**Background**

We supply radio-controlled toys to large retail chains and renegotiate our prices with them every year. They want a ready-to-fly toy bird for beginners aged eight and over. It has to fly by flapping its wings, with no propeller. The hand transmitter and the charging lead exist already and are outside this job.

**Goals**

- Launched by hand, it climbs with more throttle, turns left and right on command, and can be trimmed by hand without tools.
- Level flight is no faster than 5 m/s.
- It flies for 9 minutes on a charge, at 3.7 V and a mean draw of 1.8 W.
- It recharges within 45 minutes.
- It obeys the transmitter at 30 m.
- It still flies after landing on its nose or belly, and after a wing has struck a wall.

**Constraints**

- Volume is 200,000 birds a year.
- The cost aim is 7 euros ex works for the bird alone. It should fall in later years without new tools, so few different parts and simple tools count.
- Flying mass is at most 22 g.
- The bird lies fully assembled in a carton of 310 x 260 mm inside.
- The radio works in the 2.4 GHz band. Charging is at 5 V through the packed USB Micro-B lead.
- It is used and charged at 5 to 35 °C, in dry or damp air.
- It meets EN 71-1 and ASTM F963 for toys for users up to 14 years.
- A wing held fast at full throttle must not overheat anything.
- The maker is a general toy factory. It has metal stamping, blow, foam and injection moulding, printing, sewing, rule dies for sheet from 0.05 mm, a toolroom and electronics assembly. Its suppliers offer castings, springs, turned and headed parts, composites, motors and cells.

---

**What 22 g and 5 m/s ask for**

Speed sets the wing area. At the 22 g limit the weight is 0.216 N. One layer of wing of 172 cm², at a lift coefficient of 1, carries that at √(2 × 0.216 / (1.2 × 0.0172)) = 4.6 m/s. The carton allows a span of 275 mm and a root chord of 96 mm, which give that area.

The load cases are the beat itself, a stalled motor, a wing caught on a wall, and a nose landing at flight speed.

**Four wings that clap**

A single pair of wings is simplest, but it shakes the bird. About 1.5 g of wing, centred 55 mm out and swinging 35°, moves 34 mm and heaves a 19 g bird by 1.5 × 34 / 19 = 2.7 mm at every beat. I use two pairs in an X instead. The upper and lower wings move oppositely, so most of the heave cancels, and each closing squeezes air out backwards.

Four separately hinged wings would need four links. Two rockers do the job if each crosses the centre line and carries one upper spar and the opposite lower one. They share a pivot pin, 3.6 mm apart. The shut wings slope up by 15°, which turns a yaw into a bank.

**From 26,000 rpm to 15 beats a second**

A 7 x 16 mm coreless motor runs at 26,000 rpm and 0.3 mN m. Geared 28 to 1, it gives 15.5 beats a second and 0.3 × 28 × 0.8 = 6.7 mN m at the crank, or 20 mN m stalled. I estimate the inertia of stiff wings at 6.3 mN m peak, returned within the same stroke. The air load needs a flight test.

One gear stage would need 8 × 28 = 224 teeth, a 67 mm wheel at module 0.3, and the chest is only 32 mm wide. Two stages fit: 8 into 42 teeth, then 9 into 48.

The two large wheels are acetal, because nylon grows in damp air. At 0.7 % the crank gear would gain 0.05 mm of radius.

**Keeping left and right in step**

Two 13.3 mm rods rise from 2.4 mm throws to lugs 7.9 mm from the wing pivot. The lower spars swing from -23° to +12°. The spars of one side open to about 76° and close to about 5°, which leaves room for play and bending.

Seen from the crank, the lugs lie about 30° either side of vertical. On one shared throw the two sides would peak about 60° of crank turn apart. Two throws 64° apart bring them together, on one moulded link.

With a rod square to its throw, 6.7 / 2.4 gives about 3 N. Taking 3 N on each rod, the crank's axle sees 3 × (7.9 + 5.6) = 40 N mm at the frame. That is 100 MPa in a 1.6 mm steel pin. A 1 mm pin would see 410 MPa, too much for mild steel.

**A frame stronger than the spars**

The spars are 0.8 mm carbon rod of 0.1 g each; steel would weigh 0.5 g. Two spars caught on a wall break at roughly 2 × 1,200 MPa × 0.05 mm³ = 120 N mm. That twists the frame's neck, about 2.4 x 6.5 mm with its plate, to some 12 MPa, which ABS bears, as it yields in shear at some 23 MPa. The wing pin then sees 120 / 0.40 = 300 MPa, near the yield of drawn mild steel, so it may bend before the frame breaks. A bent pin would bind the rockers, so it must be made of a stronger steel before release.

One ABS moulding holds all three gearbox pins, the motor and the carbon spine, so a single tool sets both gear centres. All its seats run fore and aft, so the mould needs no slides.

**Skin, body and tail**

The wings are die-cut polyester film of 0.05 mm, the thinnest that the dies take. Each film covers both sides in one piece and weighs 17,200 mm² × 0.05 × 1.38 mg = 1.2 g. Tape folded round the spars holds it. Two buttons on the centre line pass through both films.

A 0.8 mm ABS shell over some 90 cm² of body would weigh 7.6 g, a third of the limit. Two steam-moulded foam halves with walls of about 3 mm are lighter and cushion a landing. A hollow beak of soft TPE gives first.

The fin, tailplane and rudder are die-cut foam sheet. Two tabs on the tailplane bend along scored creases for trim.

**Steering without a servo**

A micro servo weighs some 1.5 g, far behind the centre of mass, and costs more than a coil. So a 0.52 g coil sits in the fin on the hinge line, and a 2 x 4 mm magnet on the rudder turns inside it. There is no gearing. A strip of tape is both hinge and centring spring.

At full throw I estimate 67 µN m from the coil, less 13 for the tape. The air asks about 4.8 cm² × 13 Pa × 7 mm = 44 µN m at 4.6 m/s. The 54 left balance the air up to 5.1 m/s. The wings' jet is faster, so full throw under power needs a test; if the turn is too weak, the coil needs more torque or the rudder a shorter chord.

The slim N35 magnet is chosen to stay under the toy standards' flux index of 50 kG²mm². I estimate 41 to 44.

**Cell, board and wires**

An 80 mAh lithium-polymer cell would give 0.08 × 3.7 / 1.8 = 0.164 h, or 9.9 minutes, and could fall short of 9 when cold or aged. I use one of 100 mAh: 0.1 × 3.7 / 1.8 = 0.206 h, or 12.3 minutes, which still leaves 9 with a quarter of the charge lost, for some 0.6 g and 3 mm of height more. It may deliver 20 × 0.1 = 2 A, against a peak of 1.35 A. Charging at 0.2 A takes 30 minutes plus the tail of the charge, and the cell's thermistor holds the charge off outside 0 to 45 °C.

If the motor draws over 0.6 A for 0.3 s at full throttle, the controller cuts it. The limit falls with the throttle.

Cell and board sit behind the gearbox, to put the centre of mass near half the root chord. The switch and charging socket open through the belly. Motor, cell and coil have three plugs, none of which fits another's socket. The coil's two thin wires follow the keel and the foot of the fin. The aerial is a quarter wave, 31 mm.

**What the price decides**

One rod serves both sides, one axle pin serves crank and wings, and one small pin is used three times. The rocker sockets are cored from front and rear, which saves slides. The pins are cold headed, which wastes almost no wire.

**Building it, and opening it again**

The motor with its pinion, the gears and the spine go into the frame first. The tail is built in a jig and glued on. The wings are built on a template, set on the frame and pinned. Then come the right rod, the crank link with its pin, and the left rod, whose journal is staked over. The gearbox can be run in the open. The chassis goes into the right half with the cell, then the board and plugs, the left half and the beak.

The halves are glued, so a worn cell or gear cannot be replaced without cutting the body. I accept that for the gears, for mass and price. For the cell I can't, as a knife may pierce it and start a fire. Safe replacement of the cell is missed: before release the right half needs a hatch, screwed to a moulded rim as foam holds no thread, and the cell's socket must move to the cell's side of the board, so that the cell can be unplugged and taken out there. The rim's seat in the curved wall, its screws and the socket's place have to be worked out; straight behind the present socket, the spine would block the plug on its way out. The model has none of this yet.

**Check against the brief**

- Climb, turn and trim: to be tested.
- Speed, 5 m/s: 4.6 m/s calculated at 22 g; to be tested.
- Flight time, 9 minutes at 1.8 W: to be tested; 12.3 minutes calculated with a new, warm cell, and 9.2 with a quarter of the charge lost.
- Recharge, 45 minutes: to be tested; about 38 estimated, with the tail.
- Safe replacement of the cell: missed; the model lacks the hatch, its rim and the moved socket.
- Range, 30 m: to be tested.
- Landings and wall strikes: to be tested.
- Mass, 22 g: to be tested; 18.6 g estimated, or about 19 g with the hatch. Foam density and the 0.05 mm film could bring that near 21 g, so the first birds are weighed.
- Carton: met, 275 x 225 mm at the widest point of the beat, in 310 x 260 mm.
- Radio band: to be measured on the finished board; the aerial is cut for 2.4 GHz.
- 5 V and Micro-B: met, by a Micro-B socket and a charging circuit for 5 V.
- 5 to 35 °C and damp: to be tested.
- Toy standards: to be tested. A child can tear the rudder off with its magnet, which is a small part, so the magnet's flux index must be measured; at 50 or more, a smaller magnet has to replace it.
- Held wing: to be tested with the cut-off. One rocker arm then sees about 60 MPa, but damp PA6 yields at some 45 MPa, so the arms must become thicker or be moulded in glass-filled nylon.
- 200,000 a year: to be tested. Moulding, die cutting and heading suit it; the time for gluing and taping is not yet known.
- 7 euros, falling later: not costed; bought parts, mouldings and assembly time have yet to be priced. The shared parts, slide-free tools and coil steering serve it.

The weakest spot is the crank gear's mesh. With all play and tolerances adding up, the clap can open it by an estimated 0.14 mm, and the contact ratio then drops below 1. Noise and wear have to be watched, but that isn't enough: the opening must stay under about 0.09 mm, through closer bores and pin seats, or the teeth must be longer.

design.py (build123d, millimetres) builds the pieces and their assembly, and ends with product, the parts list, where each made piece names the folder of its shop programs. Its other words: bodies: what moves as one, the first standing still; joins: how the copies of a body hold; joints: a tree, each at 0 in the pose drawn; holds_by: the pair that keeps a setting, or hand, or load; flexible: thin and springy; stops: copies that meet at the end of a range; loops: pins that close a linkage; couples: gears, screws, belts and cables; cables: drawn only; order: each copy with the way it comes from, and how far; show: about six seconds of the product at work; stands: false if it is held, hung or bolted down; slings: cloth or cord fast to two bodies; in_place: wound, tied or threaded where it sits; yearly: how many are made in a year; spec: the ratings, loads, sizes and flows of such a product; drives: what moves each axis; balances: it walks, flies, swims or balances; tolerances: datums, sizes and fits that matter, by piece. Part 1 of 2:

FILE: design.py
"""Radio-controlled four-wing flapping bird. x: to its left, y: aft, z: up. Stations count from the front spars and the wing axis."""
import functools
from collections import namedtuple
from math import acos, atan2, cos, degrees, hypot, pi, radians, sin, tan

from build123d import *


AXIS_HEIGHT = 39.1  # wing axis above the belly
AFT, FORE = (0, 1, 0), (0, -1, 0)
STANDING, HANGING = (Align.CENTER, Align.CENTER, Align.MIN), (Align.CENTER, Align.CENTER, Align.MAX)
GRIP, GLUE = 0.015, 0.05  # interference under a knurl, gap of glued fits
RUN, CLOSE_RUN = 0.1, 0.05  # play of bores on their pins; the close ones come from ground core pins
BORE_BAND, MOTOR_SEAT_BAND, PIN_BAND = (-0.03, 0.035), (-0.03, 0.055), (-0.02, 0.005)  # under and over, on the gearbox's fits
CRANK_SEAT_ZONE, MOTOR_SEAT_ZONE = 0.1, 0.11  # their positions, from the cluster pin's seat
PLAY = 0.1  # end play of wheels, rockers and rods
FOAM_DRAFT, WINDOW_DRAFT, DRAFT, SEAT_DRAFT = 2, 3, 1, 0.6
LEAD_IN, PIN_LEAD_IN, ROOT_R = 0.3, 0.15, 0.3  # chamfers of seats and of pin holes, fillets of moulded pieces

# Wings
SPAR_D, SPAR_REACH, SPAR_END_R = 0.8, 137, 0.3
DIHEDRAL = 15  # slope of the shut wings
STAGGER = 3.6  # rear rocker behind the front one
FILM_T = 0.05
FILM_BEND_R = 1
TAPE_T, TAPE_L, TAPE_LAP, TAPE_RAMP = 0.03, 122, 3.2, 1.4  # folded round the spar, onto both faces of the film
NOTCH_R, FOLD_LAND = 13.5, 0.6
ROOT_CHORD = 96
TRAILING_EDGE = [(137.5, 10), (133, 18), (121.5, 30), (100, 49), (75, 66), (45, 82), (20, 92)]  # along the spar, aft
ANCHOR_Y, ANCHOR_HOLE = (18, 89), (2.2, 1.7)  # the films' holes, across and along
ANCHOR_L, ANCHOR_ROOF, ANCHOR_PITCH, ANCHOR_SEAT, ANCHOR_FOOT, ANCHOR_WALL = 3, -0.9, 25, -3.5, -6, 0.8  # under the films
PEG_D, PEG_FOOT = 1.2, -2.8
PEG_HEAD_D, PEG_HEAD_Z, PEG_RIM = 2.6, (1, 1.6, 2.6), 0.4  # neck, rim and crown of its button

# Body: sections as top (y, z), bottom (y, z), half width, then the brow's half width and drop, or the widest line's share of the depth
HEAD = [
    ((-30.3, -16.5), (-23.5, -26), 5.2, 4.6, 4.2),
    ((-28.4, -12), (-19.5, -25.5), 7.8, 6.6, 4.4),
    ((-24.4, -7.8), (-15, -26), 10.3, 8.9, 4.4),
    ((-19, -4.4), (-10, -27.6), 12.7, 11.2, 4.5),
    ((-11, -2.7), (-5, -30.3), 14.6, 13.4, 5),
    ((-3, -2.7), (0, -33.6), 15.5, 14.7, 5.9),
    ((6, -3), (6, -37), 15.8, 15.2, 7.3),
    ((16, -3), (16, -39.5), 15.8, 15.2, 9),
]
TRUNK = [
    ((-3, -3.3), (-3, -30), 13.2, 0.41),
    ((10, -3.2), (10, -37), 14.2, 0.39),
    ((25, -3.2), (25, -39.2), 14.5, 0.41),
    ((43, -3.5), (43, -37.8), 13.3, 0.46),
    ((61, -4.3), (61, -33), 10.6, 0.48),
    ((80, -6), (80, -25.5), 7.3, 0.48),
    ((98, -8.8), (98, -18.2), 4.4, 0.45),
]
ROOM = [  # the hollow inside walls of 3 mm and more
    ((-23.5, -12), (-20, -21), 3.0, 0.45),
    ((-17, -7.4), (-12, -23.6), 8.4, 0.42),
    ((-7, -5.8), (-4, -26.6), 10.4, 0.41),
    ((5, -6.2), (5, -31.4), 10.5, 0.41),
    ((17, -6.2), (17, -35), 11, 0.41),
    ((30, -6.3), (30, -35.7), 11.1, 0.42),
    ((45, -6.6), (45, -34), 9.8, 0.46),
    ((61, -7.4), (61, -29.4), 7.3, 0.48),
    ((72, -8.3), (72, -25), 5.1, 0.49),
    ((83, -9.6), (83, -20.2), 2.8, 0.5),
]
RIB_TOP = -12
RIBS = {  # front, rear, top: they hold spine, board and cell, and the first stops the motor's rear end
    "left": ((23.4, 27.8, -18.5), (57.4, 60.6, RIB_TOP)),
    "right": ((27.4, 30.6, RIB_TOP), (34.9, 38.1, -29), (42.4, 45.6, RIB_TOP), (55.4, 58.6, RIB_TOP)),
}
FILL_BOSS = (13, 24, -28.5)  # in both halves: a solid place in the belly, where the beads are blown in
BELLY_PAD = (23, 52, -33)  # in both halves: the wall over the finger dish
CHEEK = [(3, -6.5), (12.5, -10), (10.5, -15), (7, -20), (3, -25.5), (0.5, -31), (0, -42)]  # rear edge of the raised head
NECK_SLOT = [(0, -4.4), (8.6, -4), (12.9, 0.1), (8.8, 5.2), (0, 5.6)]  # x and y of its left half, which ends inside the shoulder
NECK_SLOT_R, NECK_FLOOR, NECK_FLOOR_SLOPE = 1.6, -12.5, 15  # its corners; its floor runs into the hollow
ROOF_Z = -10  # openings in the back reach down to here
WINDOW_X, WINDOW_Y, WINDOW_Z = 4.6, (28.2, 45.6), (-42, -30)  # in the belly, for switch, charging socket, its lamp and the motor's cooling air
DISH_Y, DISH_Z, DISH_R = (27, 54), -36.3, 6  # across the belly: room for a fingertip at the switch, and for the charging plug
BEAK = [
    ((-30.5, -16.2), (-23.3, -26.3), 5.5, 4.8, 4.3),
    ((-32.4, -21), (-27, -28), 4.2, 3.5, 3.2),
    ((-33.8, -26), (-30.4, -30), 2.6, 2.1, 1.9),
    ((-34.2, -29.6), (-32.8, -31.2), 1.1, 0.85, 0.8),
]
NOSE = [(0, 0, 4), (3.5, 0.8, 3)]  # foam spigot under the beak: along, toward the chin, radius
BEAK_HOLLOW = (8, 2.8, 1)  # lets the tip give in a crash

# Tail
TAIL_T, TAIL_ANGLE, TAIL_DATUM = 1.5, 13, (115, -4.8)
TAIL_NOSE = (5, -15.5)  # across, along the slope
TAIL_EDGE = [(15, -7), (24, 6), (33, 19.5), (42, 35), (49, 48.5), (54, 60), (55.8, 68), (54, 73.5), (49, 76.6), (43, 77.5), (32, 76.4), (23, 74.7), (14, 72.8)]
TAIL_NOTCH_V, TAIL_SLOT_V, TAIL_END_V = 35, (-9, 28), max(v for _, v in TAIL_EDGE) + 1
TAB_X, TAB_V, TAB_CUT = 43, 62.5, 0.15  # each trim tab is freed by a knife cut from the trailing edge
CREASE_DEPTH, CREASE_ANGLE = 0.3, 60  # and bends on a crease along its root, which is scored, as the die takes no creasing rule
FIN_T, FIN_NOSE_Y, KEEL_TOP, KEEL_FOOT = 2, 12.6, -1.2, -7
FIN_EDGE = [(96, KEEL_TOP), (120, 3), (139, 8), (155, 14.3)]
FIN_TOP, FIN_FOOT_L = 21, 5.6
KEEL_DROP_Y = (78, 88)
HINGE_Y, HINGE_FOOT, RUDDER_THROW = 169, 0, 25
HINGE_GAP = FIN_T * tan(radians(RUDDER_THROW / 2))  # to each side of the hinge line: the gap shuts at full left rudder
HINGE_X, HINGE_TAPE, HINGE_TAPE_Z = -FIN_T / 2, (TAPE_T, 8, 10), 14.5  # a clear tape on the right face is the hinge, and centres the rudder
RUDDER_EDGE = [(HINGE_GAP, 22), (3.2, 27), (8, 31.8), (12, 33.3), (15.8, 30.5), (17.8, 23), (17.6, 11), (16, HINGE_FOOT)]  # behind the hinge, up
SPINE_D, SPINE_Y = 1.2, (16, 130)

# Gears, module 0.3 and 20 degrees, 28 to 1
MODULE, PRESSURE_ANGLE, SHIFT, BACKLASH = 0.3, 20, 0.5, 0.06
MOTOR_TEETH, WHEEL_TEETH, PINION_TEETH, CRANK_TEETH = 8, 42, 9, 48
PINION_ADDENDUM, PINION_DEDENDUM = 0.8, 1.4  # modules: a land stays on the shifted teeth, and their round roots clear the corners of the wheels' tips
CRANK_Z, MOTOR_BEARING = -14.5, 46  # the motor's direction from the cluster gear
CLUSTER_Z = CRANK_Z - MODULE * (PINION_TEETH + CRANK_TEETH) / 2
MOTOR_X = MODULE * (MOTOR_TEETH + WHEEL_TEETH) / 2 * cos(radians(MOTOR_BEARING))
MOTOR_Z = CLUSTER_Z + MODULE * (MOTOR_TEETH + WHEEL_TEETH) / 2 * sin(radians(MOTOR_BEARING))
CRANK_GEAR_Y, WHEEL_Y, PINION_Y = (1.5, 3.1), (4.2, 5.4), (3.9, 6.6)  # the pinion's gate stands 0.8 clear of the crank gear
GEAR_WEB, GEAR_RIM, CLUSTER_HUB_D, CLUSTER_FRONT_Y, CRANK_HUB_D, CRANK_HUB_Y = 0.9, 1.4, 4.8, 1.1, 3.4, 1.7
GATE_POCKET = (1.3, 0.7)  # in the end of the crank gear's hub, so that the gate's vestige can't rub on the frame: width, depth
MOTOR_D, MOTOR_L, SHAFT_D, SHAFT_OUT = 7, 16, 0.8, 2.5  # 716 coreless motor
SHAFT_KNURL = (8, 0.1, 0.025, 1.7)  # ridges, their width, height and length
PINION_BORE = SHAFT_D - 0.01

# Frame
PLATE_Y, PLATE_T, PLATE_R = 6, 1, 0.8
EAR_X, EAR_Z = 11.8, (-12.5, -17.5)
PLATE_HALF = [(1.8, 0), (1.8, -6.5), (8, EAR_Z[0]), (EAR_X, EAR_Z[0]), (EAR_X, EAR_Z[1]), (9.6, EAR_Z[1]), (8.2, -21.1), (1.5, -25.5)]
MOTOR_Y = PLATE_Y + PLATE_T
POST_D, SPINE_BOSS_D, BOSS_D, BOSS_END_Y = 3.6, 3.6, 3, 10.2
CLUSTER_PAD_D, CLUSTER_PAD_Y = 2.2, WHEEL_Y[1] + PLAY  # the cluster gear runs against it, with its gate 0.6 off the plate
FRAME_RIB, NECK_RIB = (1.2, 1.8), (2.4, 5.5)  # width, height; the neck bears the 120 N mm at which two spars break, at 12 MPa
SPINE_SOCKET_L, LIGHTENING_X, LIGHTENING_D = 7, -5.2, 5.4
SLEEVE_D, SLEEVE_L, MOTOR_SEAT_D, MOTOR_GRIP, MOTOR_LIP = 9.2, 6, MOTOR_D + 0.03, 1, 1.2  # a glued slip fit, straight over MOTOR_GRIP, then opening by SEAT_DRAFT

# Pins. Each stops on its shoulder, and its knurled tip is thinner than the bores that it passes
Pin = namedtuple("Pin", "d length head tip_d tip_l")
PIN_HEAD_T, PIN_EDGE, PIN_TIP, TIP_ROOM = 0.5, 0.2, 0.15, 0.4
AXLE_PIN = Pin(1.6, 11, 2.1, 1.2, 2.2)  # of crank and rockers: the rods push 3 N each in flight, 100 MPa, and 8 N on one at a stall
CLUSTER_PIN = Pin(1, 7.5, 1.8, 0.7, 1.5)
ROD_PIN = Pin(1.5, 1.2, 2, 1, 3.3)  # a third one goes through the crank link into the gear, and keeps it in
CLUSTER_BORE, AXLE_BORE, SMALL_BORE = CLUSTER_PIN.d + CLOSE_RUN, AXLE_PIN.d + CLOSE_RUN, ROD_PIN.d + CLOSE_RUN

# Rockers and rods
ARM_D, ARM_END_D, ARM_L, SOCKET_L, HUB_D = 2.4, 2.1, 13, 6, 3.6
SOCKET_BRIDGE, SHUT_OFF = (2.3, 3.9), 5  # a socket is cored from behind, and between these depths from the front, so that it needs no slide
FRONT_HUB_Y, REAR_HUB_Y = (-2.3, 1.3), (1.4, PLATE_Y - PLAY)
LUG_X, LUG_DROP, LUG_WEB = 7.5, 2.6, 1.2
LUG_GUSSET = [(0, 0), (0, -1.5), (LUG_X, -3.2), (11, 0)]
ROD_L = 13.3  # leaves 5 degrees between the shut spars, which play and spring take up in flight
ROD_T, ROD_W, ROD_BLEND, SMALL_EYE_D, BIG_EYE_D = 1.0, 1.5, 1.5, 3.1, 4.7
THROW, THROW_PHASE, JOURNAL_D = 2.4, 64, 2.8  # the phase keeps both sides in step
RIGHT_ROD_Y, LEFT_ROD_Y = 0.9, -1.4  # rear faces: each rod runs just ahead of its rocker
LINK_W, SHANK_D, SHANK_FLAT, SHANK_L = 3.8, 2.7, 0.75, 1.8
STAKE_D, STAKE_T, STAKE_BORE = 3.6, 0.5, 1.2  # the left journal's hollow end is rolled over hot, and keeps the rod on
SHANK_RIB, SHANK_RIB_ANGLES = (0.4, 0.04), (-80, 0, 80)  # crush ribs: width and height, places
CRANK_PIN_X, CRANK_PIN_Y = 2.6, LEFT_ROD_Y + 2 * PLAY + PIN_HEAD_T  # the pin through the shank, its head sunk in the web
CRANK_ANGLE = 10  # of the left throw
WING_AXLE_Y, CRANK_AXLE_Y, CLUSTER_PIN_Y = FRONT_HUB_Y[0] - PLAY, CRANK_HUB_Y - PLAY, CLUSTER_FRONT_Y - PLAY  # under the heads

# Rudder actuator: stations from the hinge line, heights from the coil's axis
COIL_Z = 5.5  # it sits in a notch of the fin
COIL_OD, COIL_ID, COIL_Y = 7.4, 5.2, (-2.5, 2.5)  # centred on the hinge line, so that it pulls alike both ways
MAGNET_D, MAGNET_T = 2, 4  # grade N35 and no stronger: a slim rod stays under the flux index that EN 71-1 allows in toys
RUDDER_NOTCH_Y, RUDDER_NOTCH_H, RUDDER_NOTCH_R = 4, COIL_OD + 0.6, 0.8  # clears the coil at full throw
HOLDER_H, HOLDER_T, HOLDER_END_Y, PAD_T, PAD_END_Y = 2.4, 1.5, 4.8, 0.8, 7.7
HOLDER_EYE_D, HOLDER_STEM_H = 3.4, 1.4  # they swing in the coil's bore
PAD_FRONT_Y = (COIL_Y[1] + PAD_T * sin(radians(RUDDER_THROW))) / cos(radians(RUDDER_THROW))  # meets the coil at full right rudder

# Electrics
BOARD_Y, BOARD_Z, BOARD_T = 27, -36.5, 0.6
BOARD_L, BOARD_H, BOARD_FOOT, BOARD_STEP, BOARD_CUT, BOARD_R = 31, 19.5, 19, 2.8, 5.5, 1
Connector = namedtuple("Connector", "u pitch socket plug depth")  # keyed plugs, so that no iron comes near foam or cell; none mates with another's socket
MOTOR_PORT = Connector(3.4, 0.8, (3.9, 2.9, 1.75), (2.5, 3.3, 1.15), 2.2)  # Hirose DF52, two poles
CELL_PORT = Connector(9.4, 0.8, (4.7, 2.9, 1.75), (3.3, 3.3, 1.15), 2.2)  # Hirose DF52, three poles
COIL_PORT = Connector(15.4, 1, (4, 4.25, 2.9), (3, 5, 1.9), 3.2)  # JST SH, two poles
SOCKET_MOUTH, PLUG_GRIP, PLUG_KEY = 18.8, 0.04, (0.6, 0.3)
SWITCH_AT, SWITCH, KNOB, SWITCH_TRAVEL = (5.2, 2.1), (6.7, 2.6, 1.4), (1.3, 1.55, 0.8), 1.5  # C&K PCM12
CHARGE_AT, CHARGE_L, CHARGE_SHELL = (14.2, -0.7), 5, 0.3  # the middle of its mouth
CHARGE_MOUTH, CHARGE_CORNER, CHARGE_DEPTH, CHARGE_TONGUE = (6.9, 1.85), 0.75, 3.6, (5, 0.6, 2.7)  # USB Micro-B receptacle
CELL, CELL_AT = (5, 22, 15), (-3.5, 51, -17.7)  # pouch cell 501522
AERIAL_AT, AERIAL_SLOPE, AERIAL_D, AERIAL_L = (28.4, 11.5), 12, 0.5, 31  # a quarter wave at 2.4 GHz
WIRE_X, WIRE_EXIT_Y, WIRE_Z = 2.3, 72, (-10.5, -4)  # the coil's wires, inside the body and along the keel
WIRE_FIN_X, WIRE_LIFT = FIN_T / 2 + 0.2, 0.4  # and in the corner between fin and tailplane


def polar(r, angle):
    return r * cos(radians(angle)), r * sin(radians(angle))


def spar_way(angle):
    return [cos(radians(angle)), 0, sin(radians(angle))]


def station(y):
    """A plane across the bird, seen from the front."""
    return Plane.XZ.offset(-y)


def wing_angle(throw_angle):
    """Slope of the left lower spar for an angle of its crank throw."""
    x, z = polar(THROW, throw_angle)
    reach, lever = hypot(x, z + CRANK_Z), hypot(LUG_X, LUG_DROP)
    return degrees(atan2(z + CRANK_Z, x) + acos((reach**2 + lever**2 - ROD_L**2) / (2 * reach * lever)) + atan2(LUG_DROP, LUG_X))


LOWER_LEFT, LOWER_RIGHT = wing_angle(CRANK_ANGLE), wing_angle(180 - CRANK_ANGLE - THROW_PHASE)
UPPER_LEFT, UPPER_RIGHT = 2 * DIHEDRAL - LOWER_RIGHT, 2 * DIHEDRAL - LOWER_LEFT
TAIL_PLANE = Plane((0, *TAIL_DATUM), x_dir=(1, 0, 0), z_dir=(0, -sin(radians(TAIL_ANGLE)), cos(radians(TAIL_ANGLE))))


def on_tail(v, above=0):
    """y and z of a place v along the tailplane's upper face."""
    p = TAIL_PLANE.from_local_coords((0, v, above))
    return p.Y, p.Z


# ---------------------------------------------------------------- body


def section(top, bottom, w, *shape, whole=False):
    """The left half of a section of head, beak or trunk; the halves meet at a slight ridge, which is their draft."""
    top, bottom = Vector(0, *top), Vector(0, *bottom)
    h, down = (bottom - top).length, (bottom - top).normalized()
    if len(shape) == 2:
        brow, drop = shape
        mid = drop + 0.3 * (h - drop)
        crown = [(0, 0), (0.55 * brow, 0.06 * brow), (brow, drop)]
        eye_hollow = [(brow, drop), (brow + 0.25 * (w - brow), drop + 0.4 * (mid - drop)), (w, drop + 0.6 * (mid - drop)), (w, mid)]
        curves = [crown, eye_hollow]
    else:
        mid = shape[0] * h
        curves = [[(0, 0), (0.6 * w, 0.04 * w), (w, 0.4 * mid), (w, mid)]]
    curves.append([(w, mid), (w, (mid + h) / 2), (0.5 * w, h - 0.04 * w), (0, h)])
    if whole:
        curves += [[(-x, d) for x, d in curve[::-1]] for curve in curves[::-1]]
    edges = [Edge.make_bezier(*[top + down * d + Vector(x, 0, 0) for x, d in curve]) for curve in curves]
    return Face(Wire(edges if whole else edges + [Edge.make_line(bottom, top)]))


def beak_plane():
    """The head's front face, on which the beak sits; its y points to the chin."""
    top, bottom = (Vector(0, *p) for p in HEAD[0][:2])
    return Plane((top + bottom) / 2, x_dir=(-1, 0, 0), z_dir=(bottom - top).cross(Vector(1, 0, 0)))


@functools.cache
def skin():
    """The solid outside of the left half of head and trunk."""
    with BuildPart() as cheek:
        for x in (-1, 19):
            with BuildSketch(Plane.YZ.offset(x)):
                with BuildLine(Location((-x * tan(radians(FOAM_DRAFT)), 0))):
                    Polyline(CHEEK[-1], (-45, CHEEK[-1][1]), (-45, 5), (CHEEK[0][0], 5), *CHEEK[:2])
                    Spline(*CHEEK[1:])
                make_face()
        loft()
    with BuildPart() as nose:
        for along, droop, r in NOSE:
            with BuildSketch(beak_plane().offset(along)):
                with Locations((0, droop)):
                    Circle(r)
        loft()
        split(bisect_by=Plane.YZ)
    with BuildPart() as dish:
        for x in (-1, 15):
            with BuildSketch(Plane.YZ.offset(x)) as profile:
                with Locations((DISH_Y[0] - DISH_R, DISH_Z + x * tan(radians(FOAM_DRAFT)))):
                    Rectangle(DISH_Y[1] - DISH_Y[0] + DISH_R, 2 * DISH_R, align=(Align.MIN, Align.MAX))
                fillet(profile.vertices().group_by(Axis.Y)[-1].sort_by(Axis.X)[0], DISH_R)
        loft()
    with BuildPart() as half:
        loft([section(*row) for row in HEAD])
        add(cheek.part, mode=Mode.INTERSECT)
        loft([section(*row) for row in TRUNK])
        add(nose.part)
        add(dish.part, mode=Mode.SUBTRACT)
    return half.part


def pocket(outline, depth, draft=FOAM_DRAFT):
    """A drafted pocket in the parting face, from the outline of its floor in y and z."""
    with BuildPart() as cut:
        for x in (0, depth):
            with BuildSketch(Plane.YZ.offset(x)):
                Polygon(*outline, align=None)
                offset(amount=0.01 + (depth - x) * tan(radians(draft)), kind=Kind.INTERSECTION)
        loft(ruled=True)
    return cut.part


def box_outline(y0, y1, z0, z1):
    return [(y0, z0), (y1, z0), (y1, z1), (y0, z1)]


def groove_outline(start, end, width):
    way = (Vector(end) - Vector(start)).normalized()
    across = Vector(-way.Y, way.X) * width / 2
    return [Vector(start) - across, Vector(end) - across, Vector(end) + across, Vector(start) + across]


def neck_slot():
    """The way of the rods and the rockers' lugs through the back."""
    with BuildPart() as slot:
        with BuildSketch(Plane.XY.offset(NECK_FLOOR)) as plan:
            Polygon(*NECK_SLOT, align=None)
            fillet([v for v in plan.vertices() if v.X > 0], NECK_SLOT_R)
        extrude(amount=-NECK_FLOOR)
        split(bisect_by=Plane((0, 0, NECK_FLOOR + PLAY), z_dir=spar_way(90 + NECK_FLOOR_SLOPE)))
    return slot.part


@functools.cache
def hollows(side):
    """All that is hollowed out of a half, as for the left one."""
    spine_top, tail_end = CRANK_Z + SPINE_D / 2, TRUNK[-1][0][0] + 2
    with BuildPart() as room:
        loft([section(*row) for row in ROOM])
        for front, rear, top in (*RIBS[side], FILL_BOSS, BELLY_PAD):
            for x in (0, 13):
                lean = x * tan(radians(FOAM_DRAFT))
                with BuildSketch(Plane.YZ.offset(x)):
                    Polygon(*box_outline(front - lean, rear + lean, -AXIS_HEIGHT, top + lean), align=None)
            loft(ruled=True, mode=Mode.SUBTRACT)
        add(neck_slot())
        # seats of the frame's ears and post, the keel, the front wing anchor and the spine
        add(pocket(box_outline(PLATE_Y, PLATE_Y + PLATE_T, EAR_Z[1], EAR_Z[0]), EAR_X + GLUE))
        add(pocket(box_outline(NECK_SLOT[-1][1] - 1, MOTOR_Y + ROOT_R, ROOF_Z, 3), POST_D / 2 + GLUE))
        add(pocket(box_outline(PLATE_Y, FIN_NOSE_Y, ROOF_Z, 3), NECK_RIB[0] / 2 + GLUE))
        add(pocket(box_outline(BOSS_END_Y - 1, tail_end, spine_top - 0.5, 3), FIN_T / 2))
        add(pocket(box_outline(ANCHOR_Y[0] - ANCHOR_L / 2 - 0.5, ANCHOR_Y[0] + ANCHOR_L / 2 + 0.5, ROOF_Z, 3), FIN_T / 2 + 1))
        add(pocket(box_outline(SPINE_Y[0], tail_end, CRANK_Z - SPINE_D / 2, spine_top), SPINE_D / 2))
        if side == "left":
            add(pocket([(BOARD_Y + u, BOARD_Z + w) for u, w in board_outline()], BOARD_T))
            add(pocket(box_outline(*WINDOW_Y, *WINDOW_Z), WINDOW_X, WINDOW_DRAFT))
            add(pocket(box_outline(WIRE_EXIT_Y - 3, WIRE_EXIT_Y + 3, ROOF_Z, 3), WIRE_X + 0.6))
            foot = Vector(BOARD_Y, BOARD_Z) + Vector(AERIAL_AT)
            add(pocket(groove_outline(foot, foot + Vector(polar(AERIAL_L + 1, AERIAL_SLOPE)), 1.2), BOARD_T + AERIAL_D + 0.2))
        else:
            add(pocket(box_outline(CELL_AT[1] - CELL[1] / 2, CELL_AT[1] + CELL[1] / 2, CELL_AT[2] - CELL[2] / 2, CELL_AT[2] + CELL[2] / 2 + PLAY), CELL[0] / 2 - CELL_AT[0]))
    return room.part


def make_left_body():
    with BuildPart() as half:
        add(skin())
        add(hollows("left"), mode=Mode.SUBTRACT)
    return half.part


def make_right_body():
    with BuildPart() as half:
        add(skin())
        add(hollows("right"), mode=Mode.SUBTRACT)
        mirror(about=Plane.YZ, mode=Mode.REPLACE)
    return half.part


def make_beak():
    with BuildPart() as beak:
        loft([beak_plane().to_local_coords(section(*row, whole=True)) for row in BEAK])
        split(bisect_by=Plane.XY.offset(GLUE))
        for along, droop, r in [*NOSE, BEAK_HOLLOW]:
            with BuildSketch(Plane.XY.offset(along)):
                with Locations((0, droop)):
                    Circle(r + GLUE)
        loft(ruled=True, mode=Mode.SUBTRACT)
    return beak.part


# ---------------------------------------------------------------- gearbox


def gear_outline(teeth, shift, addendum=1.0, dedendum=1.25):
    """Involute teeth, the first one on +x."""
    alpha, pitch = radians(PRESSURE_ANGLE), MODULE * teeth / 2
    base, root, tip = pitch * cos(alpha), pitch + MODULE * (shift - dedendum), pitch + MODULE * (shift + addendum)
    thick = MODULE * (pi / 2 + 2 * shift * tan(alpha)) - BACKLASH / 2

    def half_angle(r):
        a = acos(min(base / r, 1))
        return degrees(thick / (2 * pitch) + tan(alpha) - alpha - tan(a) + a)

    start = max(root, base)
    radii = [start, (start + tip) / 2, tip]
    with BuildSketch() as outline:
        with BuildLine():
            for k in range(teeth):
                a, b = 360 * k / teeth, 360 * (k + 1) / teeth
                ThreePointArc(*[polar(r, a - half_angle(r)) for r in radii])
                Line(polar(tip, a - half_angle(tip)), polar(tip, a + half_angle(tip)))
                ThreePointArc(*[polar(r, a + half_angle(r)) for r in radii[::-1]])
                if root < base:
                    ThreePointArc(polar(start, a + half_angle(start)), polar(root, (a + b) / 2), polar(start, b - half_angle(start)))
                else:
                    Line(polar(root, a + half_angle(root)), polar(root, b - half_angle(root)))
        make_face()
    return outline.sketch


def shank_outline(grow=0):
    """The D of the crank link's shank, its flat toward the crank's axis."""
    with BuildSketch() as outline:
        with Locations((THROW, 0)):
            Circle((SHANK_D + grow) / 2)
        Rectangle(2 * (THROW - SHANK_FLAT) - grow, 2 * SHANK_D, mode=Mode.SUBTRACT)
    return outline.sketch


def boss_place(x, y, z):
    """For a round feature that runs aft from there."""
    return Location((x, y, z), (-90, 0, 0))


def rims(part, d, y=None):
    """The round edges of that diameter, or only those at that station."""
    return [e for e in part.edges().filter_by(GeomType.CIRCLE) if abs(2 * e.radius - d) < 0.005 and (y is None or abs(e.arc_center.Y - y) < 0.005)]


def boss(d, length):
    """A drafted boss with a fillet at its root, on a foot that sinks into the plate."""
    with BuildPart() as part:
        Cylinder(d / 2 + ROOT_R + PLAY, PLATE_T / 2, align=HANGING)
        Cone(d / 2, d / 2 - length * tan(radians(SEAT_DRAFT)), length, align=STANDING)
        fillet(rims(part, d), ROOT_R)
    return part.part


def pin_seat(pin, y, z):
    """The stepped seat of a pin on the centre line, whose head lies at y. At the tip only the knurl bites."""
    with BuildPart() as seat:
        with Locations(boss_place(0, y, z)):
            Cylinder((pin.d - GRIP) / 2, pin.length, align=STANDING)
            Cylinder(pin.tip_d / 2, pin.length + pin.tip_l + TIP_ROOM, align=STANDING)
    return seat.part


POST_END_Y = MOTOR_Y + NECK_RIB[1]
FRAME_PINS = [(AXLE_PIN, WING_AXLE_Y, 0), (AXLE_PIN, CRANK_AXLE_Y, CRANK_Z), (CLUSTER_PIN, CLUSTER_PIN_Y, CLUSTER_Z)]


def make_frame():
    post_l, slope = POST_END_Y - MOTOR_Y, tan(radians(SEAT_DRAFT))
    bosses = [(0, CRANK_Z, SPINE_BOSS_D, SPINE_Y[0] + SPINE_SOCKET_L), (0, CLUSTER_Z, BOSS_D, BOSS_END_Y), (MOTOR_X, MOTOR_Z, SLEEVE_D, MOTOR_Y + SLEEVE_L)]
    with BuildPart() as frame:
        with BuildSketch(station(PLATE_Y)) as plate:
            Polygon(*[(-x, z) for x, z in PLATE_HALF], *PLATE_HALF[::-1], align=None)
            fillet([v for v in plate.vertices() if v.Y < 0], PLATE_R)
            Circle(POST_D / 2)
            with Locations((MOTOR_X, MOTOR_Z)):
                Circle(SLEEVE_D / 2 + ROOT_R + 2 * PLAY)
            with Locations((LIGHTENING_X, MOTOR_Z)):
                Circle(LIGHTENING_D / 2, mode=Mode.SUBTRACT)
        extrude(amount=PLATE_T, dir=AFT)
        # ribs tie the pivot post to the spine's socket, the cluster's boss and the motor's sleeve
        for top, foot, (width, height) in ((0, CRANK_Z, NECK_RIB), (CRANK_Z - AXLE_PIN.d / 2, CLUSTER_Z, FRAME_RIB)):
            with BuildSketch(station(MOTOR_Y)):
                with Locations((0, top)):
                    Rectangle(width, top - foot, align=(Align.CENTER, Align.MAX))
            extrude(amount=-height, taper=DRAFT)
        fillet([e for e in frame.edges().filter_by(Axis.Z) if abs(e.center().Y - MOTOR_Y) < 0.01 and abs(e.center().X) < NECK_RIB[0] / 2 + PLAY], ROOT_R)
        with Locations(boss_place(0, MOTOR_Y, 0)):
            Cone(POST_D / 2, POST_D / 2 - post_l * slope, post_l, align=STANDING)
        for x, z, d, end in bosses:
            add(boss_place(x, MOTOR_Y, z) * boss(d, end - MOTOR_Y))
        with Locations(boss_place(0, CLUSTER_PAD_Y, CLUSTER_Z)):
            Cone(CLUSTER_PAD_D / 2, CLUSTER_PAD_D / 2 + ROOT_R, PLATE_Y - CLUSTER_PAD_Y, align=STANDING)
        # seats of pins, spine and motor
        for seat in FRAME_PINS:
            add(pin_seat(*seat), mode=Mode.SUBTRACT)
        with Locations(boss_place(0, SPINE_Y[0], CRANK_Z)):
            Cone((SPINE_D + GLUE) / 2, (SPINE_D + GLUE) / 2 + SPINE_SOCKET_L * slope, SPINE_SOCKET_L, align=STANDING, mode=Mode.SUBTRACT)
        with Locations(boss_place(MOTOR_X, MOTOR_Y, MOTOR_Z)):
            Cylinder(MOTOR_D / 2 - MOTOR_LIP, PLATE_T, align=HANGING, mode=Mode.SUBTRACT)
            Cylinder(MOTOR_SEAT_D / 2, SLEEVE_L, align=STANDING, mode=Mode.SUBTRACT)
        mouth = MOTOR_SEAT_D + 2 * (SLEEVE_L - MOTOR_GRIP) * slope
        with Locations(boss_place(MOTOR_X, MOTOR_Y + MOTOR_GRIP, MOTOR_Z)):
            Cone(MOTOR_SEAT_D / 2, mouth / 2, SLEEVE_L - MOTOR_GRIP, align=STANDING, mode=Mode.SUBTRACT)
        chamfer(rims(frame, mouth), LEAD_IN)
        chamfer(rims(frame, AXLE_PIN.d - GRIP, PLATE_Y) + rims(frame, CLUSTER_PIN.d - GRIP, CLUSTER_PAD_Y), PIN_LEAD_IN)
    return frame.part


def make_pinion():
    """The floor of its bore stops on the end of the shaft."""
    with BuildPart() as pinion:
        with BuildSketch(station(PINION_Y[0])):
            add(gear_outline(MOTOR_TEETH, SHIFT, PINION_ADDENDUM, PINION_DEDENDUM))
        extrude(amount=PINION_Y[1] - PINION_Y[0], dir=AFT)
        with Locations(boss_place(0, MOTOR_Y - SHAFT_OUT, 0)):
            Cylinder(PINION_BORE / 2, SHAFT_OUT, align=STANDING, mode=Mode.SUBTRACT)
        chamfer(rims(pinion, PINION_BORE, PINION_Y[1]), PIN_LEAD_IN)
    return pinion.part


def make_cluster_gear():
    with BuildPart() as gear:
        with BuildSketch(station(WHEEL_Y[0])):
            add(gear_outline(WHEEL_TEETH, -SHIFT))
        extrude(amount=WHEEL_Y[1] - WHEEL_Y[0], dir=AFT)
        with BuildSketch(station(WHEEL_Y[0] + GEAR_WEB)):
            Circle(MODULE * WHEEL_TEETH / 2 - GEAR_RIM)
        extrude(amount=1, dir=AFT, mode=Mode.SUBTRACT)
        with BuildSketch(station(WHEEL_Y[0])):
            Circle(CLUSTER_HUB_D / 2)
        extrude(amount=WHEEL_Y[1] - WHEEL_Y[0], dir=AFT)
        with BuildSketch(station(WHEEL_Y[0])):
            add(gear_outline(PINION_TEETH, SHIFT, PINION_ADDENDUM, PINION_DEDENDUM))
        extrude(amount=WHEEL_Y[0] - CLUSTER_FRONT_Y, dir=FORE)
        with BuildSketch(station(CLUSTER_FRONT_Y)):
            Circle(CLUSTER_BORE / 2)
        extrude(amount=PLATE_Y - CLUSTER_FRONT_Y, dir=AFT, mode=Mode.SUBTRACT)
        chamfer(rims(gear, CLUSTER_BORE, CLUSTER_FRONT_Y), PIN_LEAD_IN)
    return gear.part


def make_crank_gear():
    front, rear = CRANK_GEAR_Y
    boss_front, boss_rear = RIGHT_ROD_Y + PLAY, CRANK_PIN_Y + ROD_PIN.length + ROD_PIN.tip_l
    boss_r, hub_l, slope = SHANK_D / 2 + GEAR_WEB, PLATE_Y - PLAY - rear, tan(radians(DRAFT))
    hub_root, recess = CRANK_HUB_D + 2 * hub_l * slope, MODULE * CRANK_TEETH - 2 * GEAR_RIM
    with BuildPart() as gear:
        with BuildSketch(station(front)):
            add(gear_outline(CRANK_TEETH, -SHIFT))
        extrude(amount=rear - front, dir=AFT)
        with BuildSketch(station(rear - GEAR_WEB)):
            Circle(recess / 2)
        extrude(amount=1, mode=Mode.SUBTRACT)
        with BuildSketch(station(rear)):
            Circle(CRANK_HUB_D / 2)
        extrude(amount=rear - CRANK_HUB_Y)
        with Locations(boss_place(0, rear, 0)):
            Cone(hub_root / 2, CRANK_HUB_D / 2, hub_l, align=STANDING)
        fillet(rims(gear, hub_root) + rims(gear, recess, rear - GEAR_WEB), ROOT_R)
        # boss for the crank link, relieved for the head of the axle pin, and behind it the one for the link's pin
        with BuildSketch(station(rear)):
            with Locations((THROW, 0)):
                Circle(boss_r)
        extrude(amount=rear - boss_front)
        with BuildSketch(station(rear)):
            with Locations((THROW, 0)):
                Circle(SHANK_D / 2 + ROOT_R)
        extrude(amount=boss_rear - rear, dir=AFT)
        with BuildSketch(station(CRANK_HUB_Y)):
            Circle(AXLE_PIN.head / 2 + PLAY)
        extrude(amount=CRANK_HUB_Y - boss_front, mode=Mode.SUBTRACT)
        with BuildSketch(station(boss_front)):
            add(shank_outline())
        extrude(amount=SHANK_L, dir=AFT, mode=Mode.SUBTRACT)
        with BuildSketch(station(boss_front)):
            Circle(AXLE_BORE / 2)
            with Locations((CRANK_PIN_X, 0)):
                Circle((ROD_PIN.tip_d - GRIP) / 2)
        extrude(amount=PLATE_Y - boss_front, dir=AFT, mode=Mode.SUBTRACT)
        with Locations((0, PLATE_Y - PLAY, 0)):
            Box(CRANK_HUB_D, GATE_POCKET[1], GATE_POCKET[0], align=(Align.MAX, Align.MAX, Align.CENTER), mode=Mode.SUBTRACT)
        chamfer(rims(gear, AXLE_BORE, CRANK_HUB_Y) + rims(gear, ROD_PIN.tip_d - GRIP, boss_front + SHANK_L), PIN_LEAD_IN)
    return gear.part


def crank_link(end_d, end_l):
    """Carries both throws of the crank; its origin is on the crank's axis. The left journal's end stands past its rod with that size."""
    first, second = (THROW, 0), polar(THROW, -THROW_PHASE)
    web_rear, web_front, journal_l = RIGHT_ROD_Y - ROD_T - PLAY, LEFT_ROD_Y + PLAY, ROD_T + 2 * PLAY
    with BuildPart() as link:
        with BuildSketch(station(web_rear)):
            SlotCenterPoint((Vector(first) + Vector(second)) / 2, first, LINK_W)
        extrude(amount=web_rear - web_front)
        for place, y, d, length in ((first, RIGHT_ROD_Y + PLAY, JOURNAL_D, journal_l), (second, web_front, JOURNAL_D, journal_l), (second, web_front - journal_l, end_d, end_l)):
            with BuildSketch(station(y)):
                with Locations(place):
                    Circle(d / 2)
            extrude(amount=length)
        fillet(link.faces().filter_by(Axis.Y).sort_by(Axis.Y)[0].edges(), ROOT_R)
        with BuildSketch(station(web_front)):
            with Locations(second):
                Circle(STAKE_BORE / 2)
        extrude(amount=journal_l + end_l, mode=Mode.SUBTRACT)
        with BuildSketch(station(RIGHT_ROD_Y + PLAY)):
            add(shank_outline(GRIP))
        extrude(amount=SHANK_L, dir=AFT)
        chamfer(link.faces().filter_by(Axis.Y).sort_by(Axis.Y)[-1].edges(), PIN_LEAD_IN)
        with BuildSketch(station(RIGHT_ROD_Y + PLAY)):
            for angle in SHANK_RIB_ANGLES:
                with Locations(Vector(first) + Vector(polar(SHANK_D / 2 + SHANK_RIB[1] - SHANK_RIB[0] / 2, angle))):
                    Circle(SHANK_RIB[0] / 2)
        extrude(amount=SHANK_L - LEAD_IN, dir=AFT)
        with Locations(boss_place(CRANK_PIN_X, CRANK_PIN_Y, 0)):
            Cylinder(ROD_PIN.head / 2 + PLAY, CRANK_PIN_Y - web_front, align=HANGING, mode=Mode.SUBTRACT)
            Cylinder((ROD_PIN.d - GRIP) / 2, ROD_PIN.length, align=STANDING, mode=Mode.SUBTRACT)
            Cylinder((ROD_PIN.tip_d - GRIP) / 2, ROD_PIN.length + ROD_PIN.tip_l, align=STANDING, mode=Mode.SUBTRACT)
        chamfer(rims(link, ROD_PIN.d - GRIP, CRANK_PIN_Y), PIN_LEAD_IN)
    return link.part


def make_crank_link():
    return crank_link(STAKE_D, STAKE_T)


def make_rod():
    with BuildPart() as rod:
        with BuildSketch(station(0)) as plan:
            Rectangle(ROD_L, ROD_W, align=(Align.MIN, Align.CENTER))
            Circle(BIG_EYE_D / 2)
            with Locations((ROD_L, 0)):
                Circle(SMALL_EYE_D / 2)
            fillet([v for v in plan.vertices() if abs(abs(v.Y) - ROD_W / 2) < 0.01], ROD_BLEND)
            Circle((JOURNAL_D + RUN) / 2, mode=Mode.SUBTRACT)
            with Locations((ROD_L, 0)):
                Circle(SMALL_BORE / 2, mode=Mode.SUBTRACT)
        extrude(amount=ROD_T)
        chamfer(rims(rod, SMALL_BORE, -ROD_T), PIN_LEAD_IN)
    return rod.part


def arm_planes(side):
    """The ends of a rocker's lower and upper arm, facing outward."""
    ways = [Vector(side * cos(radians(a)), 0, sin(radians(a))) for a in (0, 180 - 2 * DIHEDRAL)]
    return [Plane(way * ARM_L, x_dir=(0, 0, 1) if way.Z == 0 else way.cross(Vector(AFT)), z_dir=way) for way in ways]


def socket_cores(side):
    """The blades of steel that core a rocker's two sockets: those that come from behind, and those that come from the front."""
    r, (outer, inner), lean = (SPAR_D + GLUE) / 2, SOCKET_BRIDGE, ARM_D * tan(radians(SHUT_OFF))
    rear, front = [], []
    for end in arm_planes(side):
        arm = Plane(end.origin, x_dir=-end.z_dir, z_dir=Vector(AFT).cross(end.z_dir) * -1)
        with BuildSketch(arm.offset(-r), mode=Mode.PRIVATE) as bridge:
            Polygon((outer - lean, -ARM_D), (inner + lean, -ARM_D), (inner - lean, ARM_D), (outer + lean, ARM_D), align=None)
        wedge = extrude(bridge.sketch, amount=2 * r, dir=arm.z_dir, mode=Mode.PRIVATE)
        for way, blades, mode in ((1, rear, Mode.SUBTRACT), (-1, front, Mode.INTERSECT)):
            with BuildPart(mode=Mode.PRIVATE) as blade:
                with BuildSketch(Plane(end.origin, x_dir=(0, way, 0), z_dir=end.z_dir)):
                    Circle(r)
                    Rectangle(ARM_D, 2 * r, align=(Align.MIN, Align.CENTER))
                extrude(amount=-SOCKET_L)
                add(wedge, mode=mode)
            blades.append(blade.part)
    return rear, front


def rocker(side, arm_y, hub_y, rod_y):
    """The lower arm lies along x on that side, and the origin at arm_y; a boss reaches forward to the rod."""
    lug, boss_y, seat_d = (side * LUG_X, -LUG_DROP), rod_y + PLAY - arm_y, ROD_PIN.tip_d - GRIP
    with BuildPart() as part:
        with BuildSketch(station(hub_y[0] - arm_y)):
            Circle(HUB_D / 2)
        extrude(amount=hub_y[1] - hub_y[0], dir=AFT)
        with Locations(*arm_planes(side)):
            Cone(ARM_D / 2, ARM_END_D / 2, ARM_L, align=HANGING)
        with BuildSketch(station(0)):
            Polygon(*[(side * x, z) for x, z in LUG_GUSSET], align=None)
        extrude(amount=LUG_WEB / 2, both=True)
        with BuildSketch(station(boss_y)):
            with Locations(lug):
                Circle(ARM_D / 2)
        extrude(amount=ROD_PIN.tip_l, dir=AFT)
        with BuildSketch(station(0)):
            Circle(AXLE_BORE / 2)
            with Locations(lug):
                Circle(seat_d / 2)
        extrude(amount=ROD_PIN.tip_l, both=True, mode=Mode.SUBTRACT)
        chamfer(rims(part, AXLE_BORE, hub_y[0] - arm_y) + rims(part, seat_d, boss_y), PIN_LEAD_IN)
        for blades in socket_cores(side):
            add(blades, mode=Mode.SUBTRACT)
    return part.part


def make_front_rocker():
    return rocker(1, 0, FRONT_HUB_Y, LEFT_ROD_Y)


def make_rear_rocker():
    return rocker(-1, STAGGER, REAR_HUB_Y, RIGHT_ROD_Y)


def pin(d, length, head, tip_d, tip_l):
    """A headed pin; the origin is under the head, the shank points to -z. The knurl at its tip is rolled on, and not drawn"""
    with BuildPart() as part:
        Cylinder(head / 2, PIN_HEAD_T, align=STANDING)
        fillet(part.edges().filter_by(GeomType.CIRCLE).sort_by(Axis.Z)[-1], PIN_EDGE)
        Cylinder(d / 2, length, align=HANGING)
        Cylinder(tip_d / 2, length + tip_l, align=HANGING)
        chamfer(part.edges().filter_by(GeomType.CIRCLE).sort_by(Axis.Z)[0], PIN_TIP)
    return part.part


def make_axle_pin():
    return pin(*AXLE_PIN)


def make_cluster_pin():
    return pin(*CLUSTER_PIN)


def make_rod_pin():
    return pin(*ROD_PIN)


# ---------------------------------------------------------------- wings


def film_outline(left_y, right_y):
    """The flat film of both sides, with its spars at those stations."""
    with BuildSketch() as outline:
        with BuildLine():
            for k, y in ((1, left_y), (-1, right_y)):
                tip = (k * (SPAR_REACH - 0.5), y)
                TangentArc((k * FOLD_LAND, NOTCH_R), (k * NOTCH_R, y), tangent=(k, 0))
                Line((k * NOTCH_R, y), tip)
                Spline(tip, *[(k * x, v) for x, v in TRAILING_EDGE], (k * FOLD_LAND, ROOT_CHORD))
            for y in (NOTCH_R, ROOT_CHORD):
                Line((-FOLD_LAND, y), (FOLD_LAND, y))
        make_face()
        with Locations(*[(0, y) for y in ANCHOR_Y]):
            RectangleRounded(*ANCHOR_HOLE, ANCHOR_HOLE[0] / 2 - FOLD_LAND, mode=Mode.SUBTRACT)
    return outline.sketch


def film_planes(left, right, lift):
    """Where the flat film's underside lies on the left and on the right: lift above the axes of spars with those slopes."""
    half = radians(left + right) / 2
    apex = Vector(spar_way(90 + (left - right) / 2)) * lift / cos(half)
    setback = (FILM_BEND_R + FILM_T) * tan(half) - half * (FILM_BEND_R + FILM_T / 2)
    return [Plane(apex + Vector(spar_way(slope)) * k * setback, x_dir=spar_way(slope), z_dir=spar_way(slope + 90)) for k, slope in ((1, left), (-1, -right))]


def film(left, right, lift, left_y, right_y):
    """Two flat panels and the fold between them."""
    outline, planes = film_outline(left_y, right_y), film_planes(left, right, lift)
    fold_w = radians(left + right) / 2 * (FILM_BEND_R + FILM_T / 2)
    with BuildPart() as part:
        with BuildSketch(Plane(planes[0].from_local_coords((fold_w, 0)), x_dir=planes[0].z_dir, z_dir=-planes[0].x_dir)):
            Rectangle(FILM_T, ROOT_CHORD, align=(Align.MIN, Align.MIN))
        revolve(axis=Axis(planes[0].from_local_coords((fold_w, 0, FILM_BEND_R + FILM_T)), AFT), revolution_arc=left + right)
        extrude(outline, amount=5, both=True, mode=Mode.INTERSECT)
        for plane, k in zip(planes, (1, -1)):
            with BuildSketch(plane):
                add(outline)
                split(bisect_by=Plane((k * fold_w, 0, 0), z_dir=(k, 0, 0)))
            extrude(amount=FILM_T, dir=plane.z_dir)
    return part.part


UPPER_FILM = (UPPER_LEFT, UPPER_RIGHT, SPAR_D / 2, STAGGER, 0)
LOWER_FILM = (LOWER_LEFT, LOWER_RIGHT, -SPAR_D / 2 - FILM_T, 0, STAGGER)


def make_upper_wing():
    return film(*UPPER_FILM)


def make_lower_wing():
    return film(*LOWER_FILM)


def make_wing_tape():
    """As it lies round a spar along x, whose film is on +z and runs aft."""
    r, film_z = (SPAR_D + FILM_T) / 2, SPAR_D / 2
    centre = Vector(0, FILM_T / 2)
    to_ramp = Vector(TAPE_RAMP, film_z) - centre
    leaves = degrees(atan2(to_ramp.Y, to_ramp.X) - acos(r / to_ramp.length))
    with BuildPart() as tape:
        with BuildSketch(Plane.YZ):
            with BuildLine():
                wrap = CenterArc(centre, r, 90, 270 + leaves)
                Line((TAPE_LAP, film_z + FILM_T), wrap @ 0)
                Polyline(wrap @ 1, (TAPE_RAMP, film_z), (TAPE_LAP, film_z))
                outer = CenterArc(centre, r + TAPE_T, 90, 270 + leaves)
                Polyline(outer @ 0, (TAPE_LAP, film_z + FILM_T + TAPE_T), (TAPE_LAP, film_z + FILM_T))
                Polyline(outer @ 1, (TAPE_RAMP + TAPE_T / 3, film_z - TAPE_T), (TAPE_LAP, film_z - TAPE_T), (TAPE_LAP, film_z))
            make_face()
        extrude(amount=TAPE_L / 2, both=True)
    return tape.part

def make_wing_anchor():
    """A saddle on the keel, with a socket for the peg."""
    w = FIN_T / 2 + ANCHOR_WALL
    eaves = ANCHOR_ROOF - ANCHOR_WALL * tan(radians(ANCHOR_PITCH))
    with BuildPart() as anchor:
        with BuildSketch(station(0)):
            Polygon((FIN_T / 2, ANCHOR_ROOF), (-FIN_T / 2, ANCHOR_ROOF), (-w, eaves), (-w, ANCHOR_FOOT), (w, ANCHOR_FOOT), (w, eaves), align=None)
            with Locations((0, ANCHOR_SEAT)):
                Rectangle(FIN_T + GLUE, -ANCHOR_FOOT, align=(Align.CENTER, Align.MAX), mode=Mode.SUBTRACT)
        extrude(amount=ANCHOR_L / 2, both=True)
        with BuildSketch(Plane.XY.offset(PEG_FOOT)):
            Circle((PEG_D + GLUE) / 2)
        extrude(amount=-PEG_FOOT, mode=Mode.SUBTRACT)
        chamfer(anchor.faces().sort_by(Axis.Z)[-1].inner_wires()[0].edges(), PIN_LEAD_IN)
    return anchor.part


def make_wing_peg():
    """A button whose stem passes through both films; the cone under it lets the upper film rise into its V."""
    neck, rim, crown = PEG_HEAD_Z
    with BuildPart() as peg:
        with BuildSketch(Plane.XZ) as profile:
            with BuildLine():
                Polyline((0, crown), (0, PEG_FOOT), (PEG_D / 2 - PIN_LEAD_IN, PEG_FOOT), (PEG_D / 2, PEG_FOOT + PIN_LEAD_IN), (PEG_D / 2, neck), (PEG_HEAD_D / 2, rim), (PEG_HEAD_D / 2, rim + PEG_RIM))
                TangentArc((0, crown), (PEG_HEAD_D / 2, rim + PEG_RIM), tangent=(1, 0))
            make_face()
            fillet(profile.vertices().sort_by_distance((PEG_D / 2, neck))[0], ROOT_R)
        revolve(axis=Axis.Z)
    return peg.part


# ---------------------------------------------------------------- tail


def tailplane_outline():
    with BuildSketch() as outline:
        with BuildLine():
            Line((0, TAIL_NOSE[1]), TAIL_NOSE)
            Spline(TAIL_NOSE, *TAIL_EDGE)
            Polyline(TAIL_EDGE[-1], (FIN_T / 2 + PLAY, TAIL_NOTCH_V), (0, TAIL_NOTCH_V))
            mirror(about=Plane.YZ)
        make_face()
        with Locations((0, TAIL_SLOT_V[0])):
            Rectangle(FIN_T + 2 * GLUE, TAIL_SLOT_V[1] - TAIL_SLOT_V[0], align=(Align.CENTER, Align.MIN), mode=Mode.SUBTRACT)
        with Locations((TAB_X, TAB_V), (-TAB_X, TAB_V)):
            Rectangle(TAB_CUT, TAIL_END_V - TAB_V, align=(Align.CENTER, Align.MIN), mode=Mode.SUBTRACT)
    return outline.sketch


def make_tailplane():
    half = CREASE_DEPTH * tan(radians(CREASE_ANGLE / 2))
    with BuildPart() as tail:
        extrude(tailplane_outline(), amount=TAIL_T, dir=(0, 0, -1))
        with BuildSketch(Plane.YZ):
            Polygon((TAB_V - half, 0), (TAB_V, -CREASE_DEPTH), (TAB_V + half, 0), align=None)
        extrude(amount=TAB_X, both=True, mode=Mode.SUBTRACT)
    return tail.part


def fin_outline():
    """The fin, with the keel that runs forward under the wings and the tab that passes through the tailplane."""
    spine_top, edge = CRANK_Z + SPINE_D / 2, HINGE_Y - HINGE_GAP

    def down_to_spine(v):
        y, z = on_tail(v)
        return y + (z - spine_top) * tan(radians(TAIL_ANGLE)), spine_top

    nose, tab_front, tab_rear = TAIL_NOSE[1] - PLAY, TAIL_SLOT_V[0] + PLAY, TAIL_SLOT_V[1] - PLAY
    with BuildSketch() as outline:
        with BuildLine():
            Spline(*FIN_EDGE, (edge, FIN_TOP))
            Polyline(
                (edge, FIN_TOP), (edge, HINGE_FOOT), (HINGE_Y - FIN_FOOT_L, HINGE_FOOT), on_tail(TAIL_NOTCH_V + 1), on_tail(tab_rear), on_tail(tab_rear, -TAIL_T - 1),
                (SPINE_Y[1], spine_top), down_to_spine(tab_front), on_tail(tab_front), on_tail(nose), down_to_spine(nose),
                (KEEL_DROP_Y[1], spine_top), (KEEL_DROP_Y[0], KEEL_FOOT), (FIN_NOSE_Y, KEEL_FOOT), (FIN_NOSE_Y, KEEL_TOP), FIN_EDGE[0],
            )
        make_face()
        with Locations(*[(y, ANCHOR_SEAT) for y in ANCHOR_Y]):
            Rectangle(ANCHOR_L + 2 * PLAY, -ANCHOR_SEAT, align=(Align.CENTER, Align.MIN), mode=Mode.SUBTRACT)
        with Locations((HINGE_Y + COIL_Y[0], COIL_Z)):
            Rectangle(-COIL_Y[0], COIL_OD, align=(Align.MIN, Align.CENTER), mode=Mode.SUBTRACT)
    return outline.sketch


def make_fin():
    with BuildPart() as fin:
        extrude(fin_outline(), amount=FIN_T / 2, both=True)
    return fin.part


def rudder_outline():
    with BuildSketch() as outline:
        with BuildLine():
            Spline(*RUDDER_EDGE)
            Polyline(RUDDER_EDGE[-1], (HINGE_GAP, HINGE_FOOT), RUDDER_EDGE[0])
        make_face()
        with Locations((0, COIL_Z)):
            RectangleRounded(2 * RUDDER_NOTCH_Y, RUDDER_NOTCH_H, RUDDER_NOTCH_R, mode=Mode.SUBTRACT)
            Rectangle(2 * HOLDER_END_Y, HOLDER_H + GLUE, mode=Mode.SUBTRACT)
    return outline.sketch


def make_rudder():
    with BuildPart() as rudder:
        extrude(rudder_outline(), amount=FIN_T / 2, both=True)
    return rudder.part


def make_magnet_holder():
    """An eye on a stem holds the magnet inside the coil. It is let into the rudder, and its pad is glued on the rudder's right face."""
    with BuildPart() as holder:
        with BuildSketch(Plane.YZ.offset(HINGE_X)):
            with Locations((PAD_FRONT_Y, 0)):
                Rectangle(HOLDER_END_Y - PAD_FRONT_Y, HOLDER_H, align=(Align.MIN, Align.CENTER))
            Rectangle(PAD_FRONT_Y, HOLDER_STEM_H, align=(Align.MIN, Align.CENTER))
            Circle(HOLDER_EYE_D / 2)
            Circle((MAGNET_D + GLUE) / 2, mode=Mode.SUBTRACT)
        extrude(amount=HOLDER_T)
        chamfer(holder.faces().sort_by(Axis.X)[-1].inner_wires()[0].edges(), PIN_LEAD_IN)
        with BuildSketch(Plane.YZ.offset(HINGE_X)) as pad:
            with Locations((PAD_FRONT_Y, 0)):
                Rectangle(PAD_END_Y - PAD_FRONT_Y, HOLDER_H, align=(Align.MIN, Align.CENTER))
            fillet(pad.vertices().group_by(Axis.X)[-1], HOLDER_H / 2 - PLAY)
        extrude(amount=-PAD_T)
    return holder.part


def make_hinge_tape():
    with BuildPart() as tape:
        Box(*HINGE_TAPE, align=(Align.MAX, Align.CENTER, Align.CENTER))
    return tape.part


# ---------------------------------------------------------------- board and bought parts


def board_outline():
    return [(0, 0), (BOARD_FOOT, 0), (BOARD_FOOT, BOARD_STEP), (BOARD_L, BOARD_CUT), (BOARD_L, BOARD_H), (0, BOARD_H)]


def make_board():
    with BuildPart() as board:
        with BuildSketch() as plan:
            Polygon(*board_outline(), align=None)
            fillet(plan.vertices(), BOARD_R)
        extrude(amount=BOARD_T)
    return board.part


def round_bar(d, length, bore=0):
    """Along z from 0: spine, aerial, magnet, coil."""
    with BuildPart() as bar:
        with BuildSketch():
            Circle(d / 2)
            if bore:
                Circle(bore / 2, mode=Mode.SUBTRACT)
        extrude(amount=length)
    return bar.part


def make_spar():
    """Its ends are ground round, so that they neither prick nor cut the film."""
    with BuildPart() as spar:
        Cylinder(SPAR_D / 2, SPAR_REACH - ARM_L + SOCKET_L, align=STANDING)
        fillet(spar.edges().filter_by(GeomType.CIRCLE), SPAR_END_R)
    return spar.part


def make_motor_can():
    with BuildPart() as can:
        Cylinder(MOTOR_D / 2, MOTOR_L, align=HANGING)
        chamfer(can.edges().filter_by(GeomType.CIRCLE), 0.3)
        Cylinder(SHAFT_D / 2 + 0.02, MOTOR_L - 2, align=HANGING, mode=Mode.SUBTRACT)
    return can.part


def make_motor_rotor():
    with BuildPart() as rotor:
        with Locations((0, 0, SHAFT_OUT)):
            Cylinder(SHAFT_D / 2, SHAFT_OUT + MOTOR_L - 2.05, align=HANGING)
        ridges, width, height, length = SHAFT_KNURL
        with BuildSketch(Plane.XY.offset(SHAFT_OUT - length - LEAD_IN)):
            with PolarLocations(SHAFT_D / 2, ridges):
                Rectangle(2 * height, width)
        extrude(amount=length)
        chamfer(rotor.faces().sort_by(Axis.Z)[-1].edges(), PIN_TIP)
    return rotor.part


def make_cell():
    with BuildPart() as cell:
        Box(*CELL)
        fillet(cell.edges().filter_by(Axis.Y), 1)
    return cell.part


def socket(port):
    """A side-entry header on z = 0; its mouth is at the origin and faces +y, with a key rib in its roof."""
    with BuildPart() as part:
        Box(*port.socket, align=(Align.CENTER, Align.MAX, Align.MIN))
        with Locations((0, 0, port.socket[2] / 2)):
            Box(port.plug[0], port.depth, port.plug[2], align=(Align.CENTER, Align.MAX, Align.CENTER), mode=Mode.SUBTRACT)
        with Locations((0, 0, (port.socket[2] + port.plug[2]) / 2)):
            Box(PLUG_KEY[0], port.depth, PLUG_KEY[1], align=(Align.CENTER, Align.MAX, Align.MAX))
    return part.part


def plug(port):
    with BuildPart() as part:
        with Locations((0, -port.depth, port.socket[2] / 2)):
            Box(port.plug[0] + PLUG_GRIP, *port.plug[1:], align=(Align.CENTER, Align.MIN, Align.CENTER))
        with Locations((0, -port.depth, (port.socket[2] + port.plug[2]) / 2)):
            Box(PLUG_KEY[0], port.plug[1], PLUG_KEY[1], align=(Align.CENTER, Align.MIN, Align.MAX), mode=Mode.SUBTRACT)
    return part.part


def make_charging_socket():
    """On z = 0; its mouth is at the origin and faces -y."""
    (w, h), (tongue_w, tongue_t, tongue_l) = CHARGE_MOUTH, CHARGE_TONGUE
    with BuildSketch(station(0)) as mouth:
        with Locations((0, CHARGE_SHELL)):
            Rectangle(w, h, align=(Align.CENTER, Align.MIN))
        chamfer(mouth.vertices().group_by(Axis.Y)[0], CHARGE_CORNER)
    with BuildPart() as part:
        extrude(offset(mouth.sketch, CHARGE_SHELL, mode=Mode.PRIVATE), amount=CHARGE_L, dir=AFT)
        extrude(mouth.sketch, amount=CHARGE_DEPTH, dir=AFT, mode=Mode.SUBTRACT)
        with Locations((0, CHARGE_DEPTH, h)):
            Box(tongue_w, tongue_l, tongue_t, align=(Align.CENTER, Align.MAX, Align.MAX))
    return part.part


def make_switch_case():
    with BuildPart() as case:
        Box(*SWITCH, align=STANDING)
        with Locations((0, 0.5, SWITCH[2] / 2)):
            Box(KNOB[0] + SWITCH_TRAVEL, SWITCH[1], KNOB[2] + 0.1, align=(Align.CENTER, Align.MAX, Align.CENTER), mode=Mode.SUBTRACT)
    return case.part


def make_switch_knob():
    with BuildPart() as knob:
        with Locations((0, 0.45, SWITCH[2] / 2)):
            Box(KNOB[0], 0.45 + SWITCH[1] / 2 + KNOB[1], KNOB[2], align=(Align.CENTER, Align.MAX, Align.CENTER))
    return knob.part


# ---------------------------------------------------------------- placing


def at(x, y, z):
    return [x, y, z + AXIS_HEIGHT]


def turned(x, y, z, angle=0):
    """A place in the gearbox, turned anticlockwise as seen from the front."""
    return Pos(*at(x, y, z)) * Rot(0, -angle, 0)


def meshed(angle, teeth, toward, mate_teeth):
    """The angle of a gear that lies in that direction from one with a tooth at that angle."""
    return toward + 180 + 180 / mate_teeth - (angle - toward) * teeth / mate_teeth
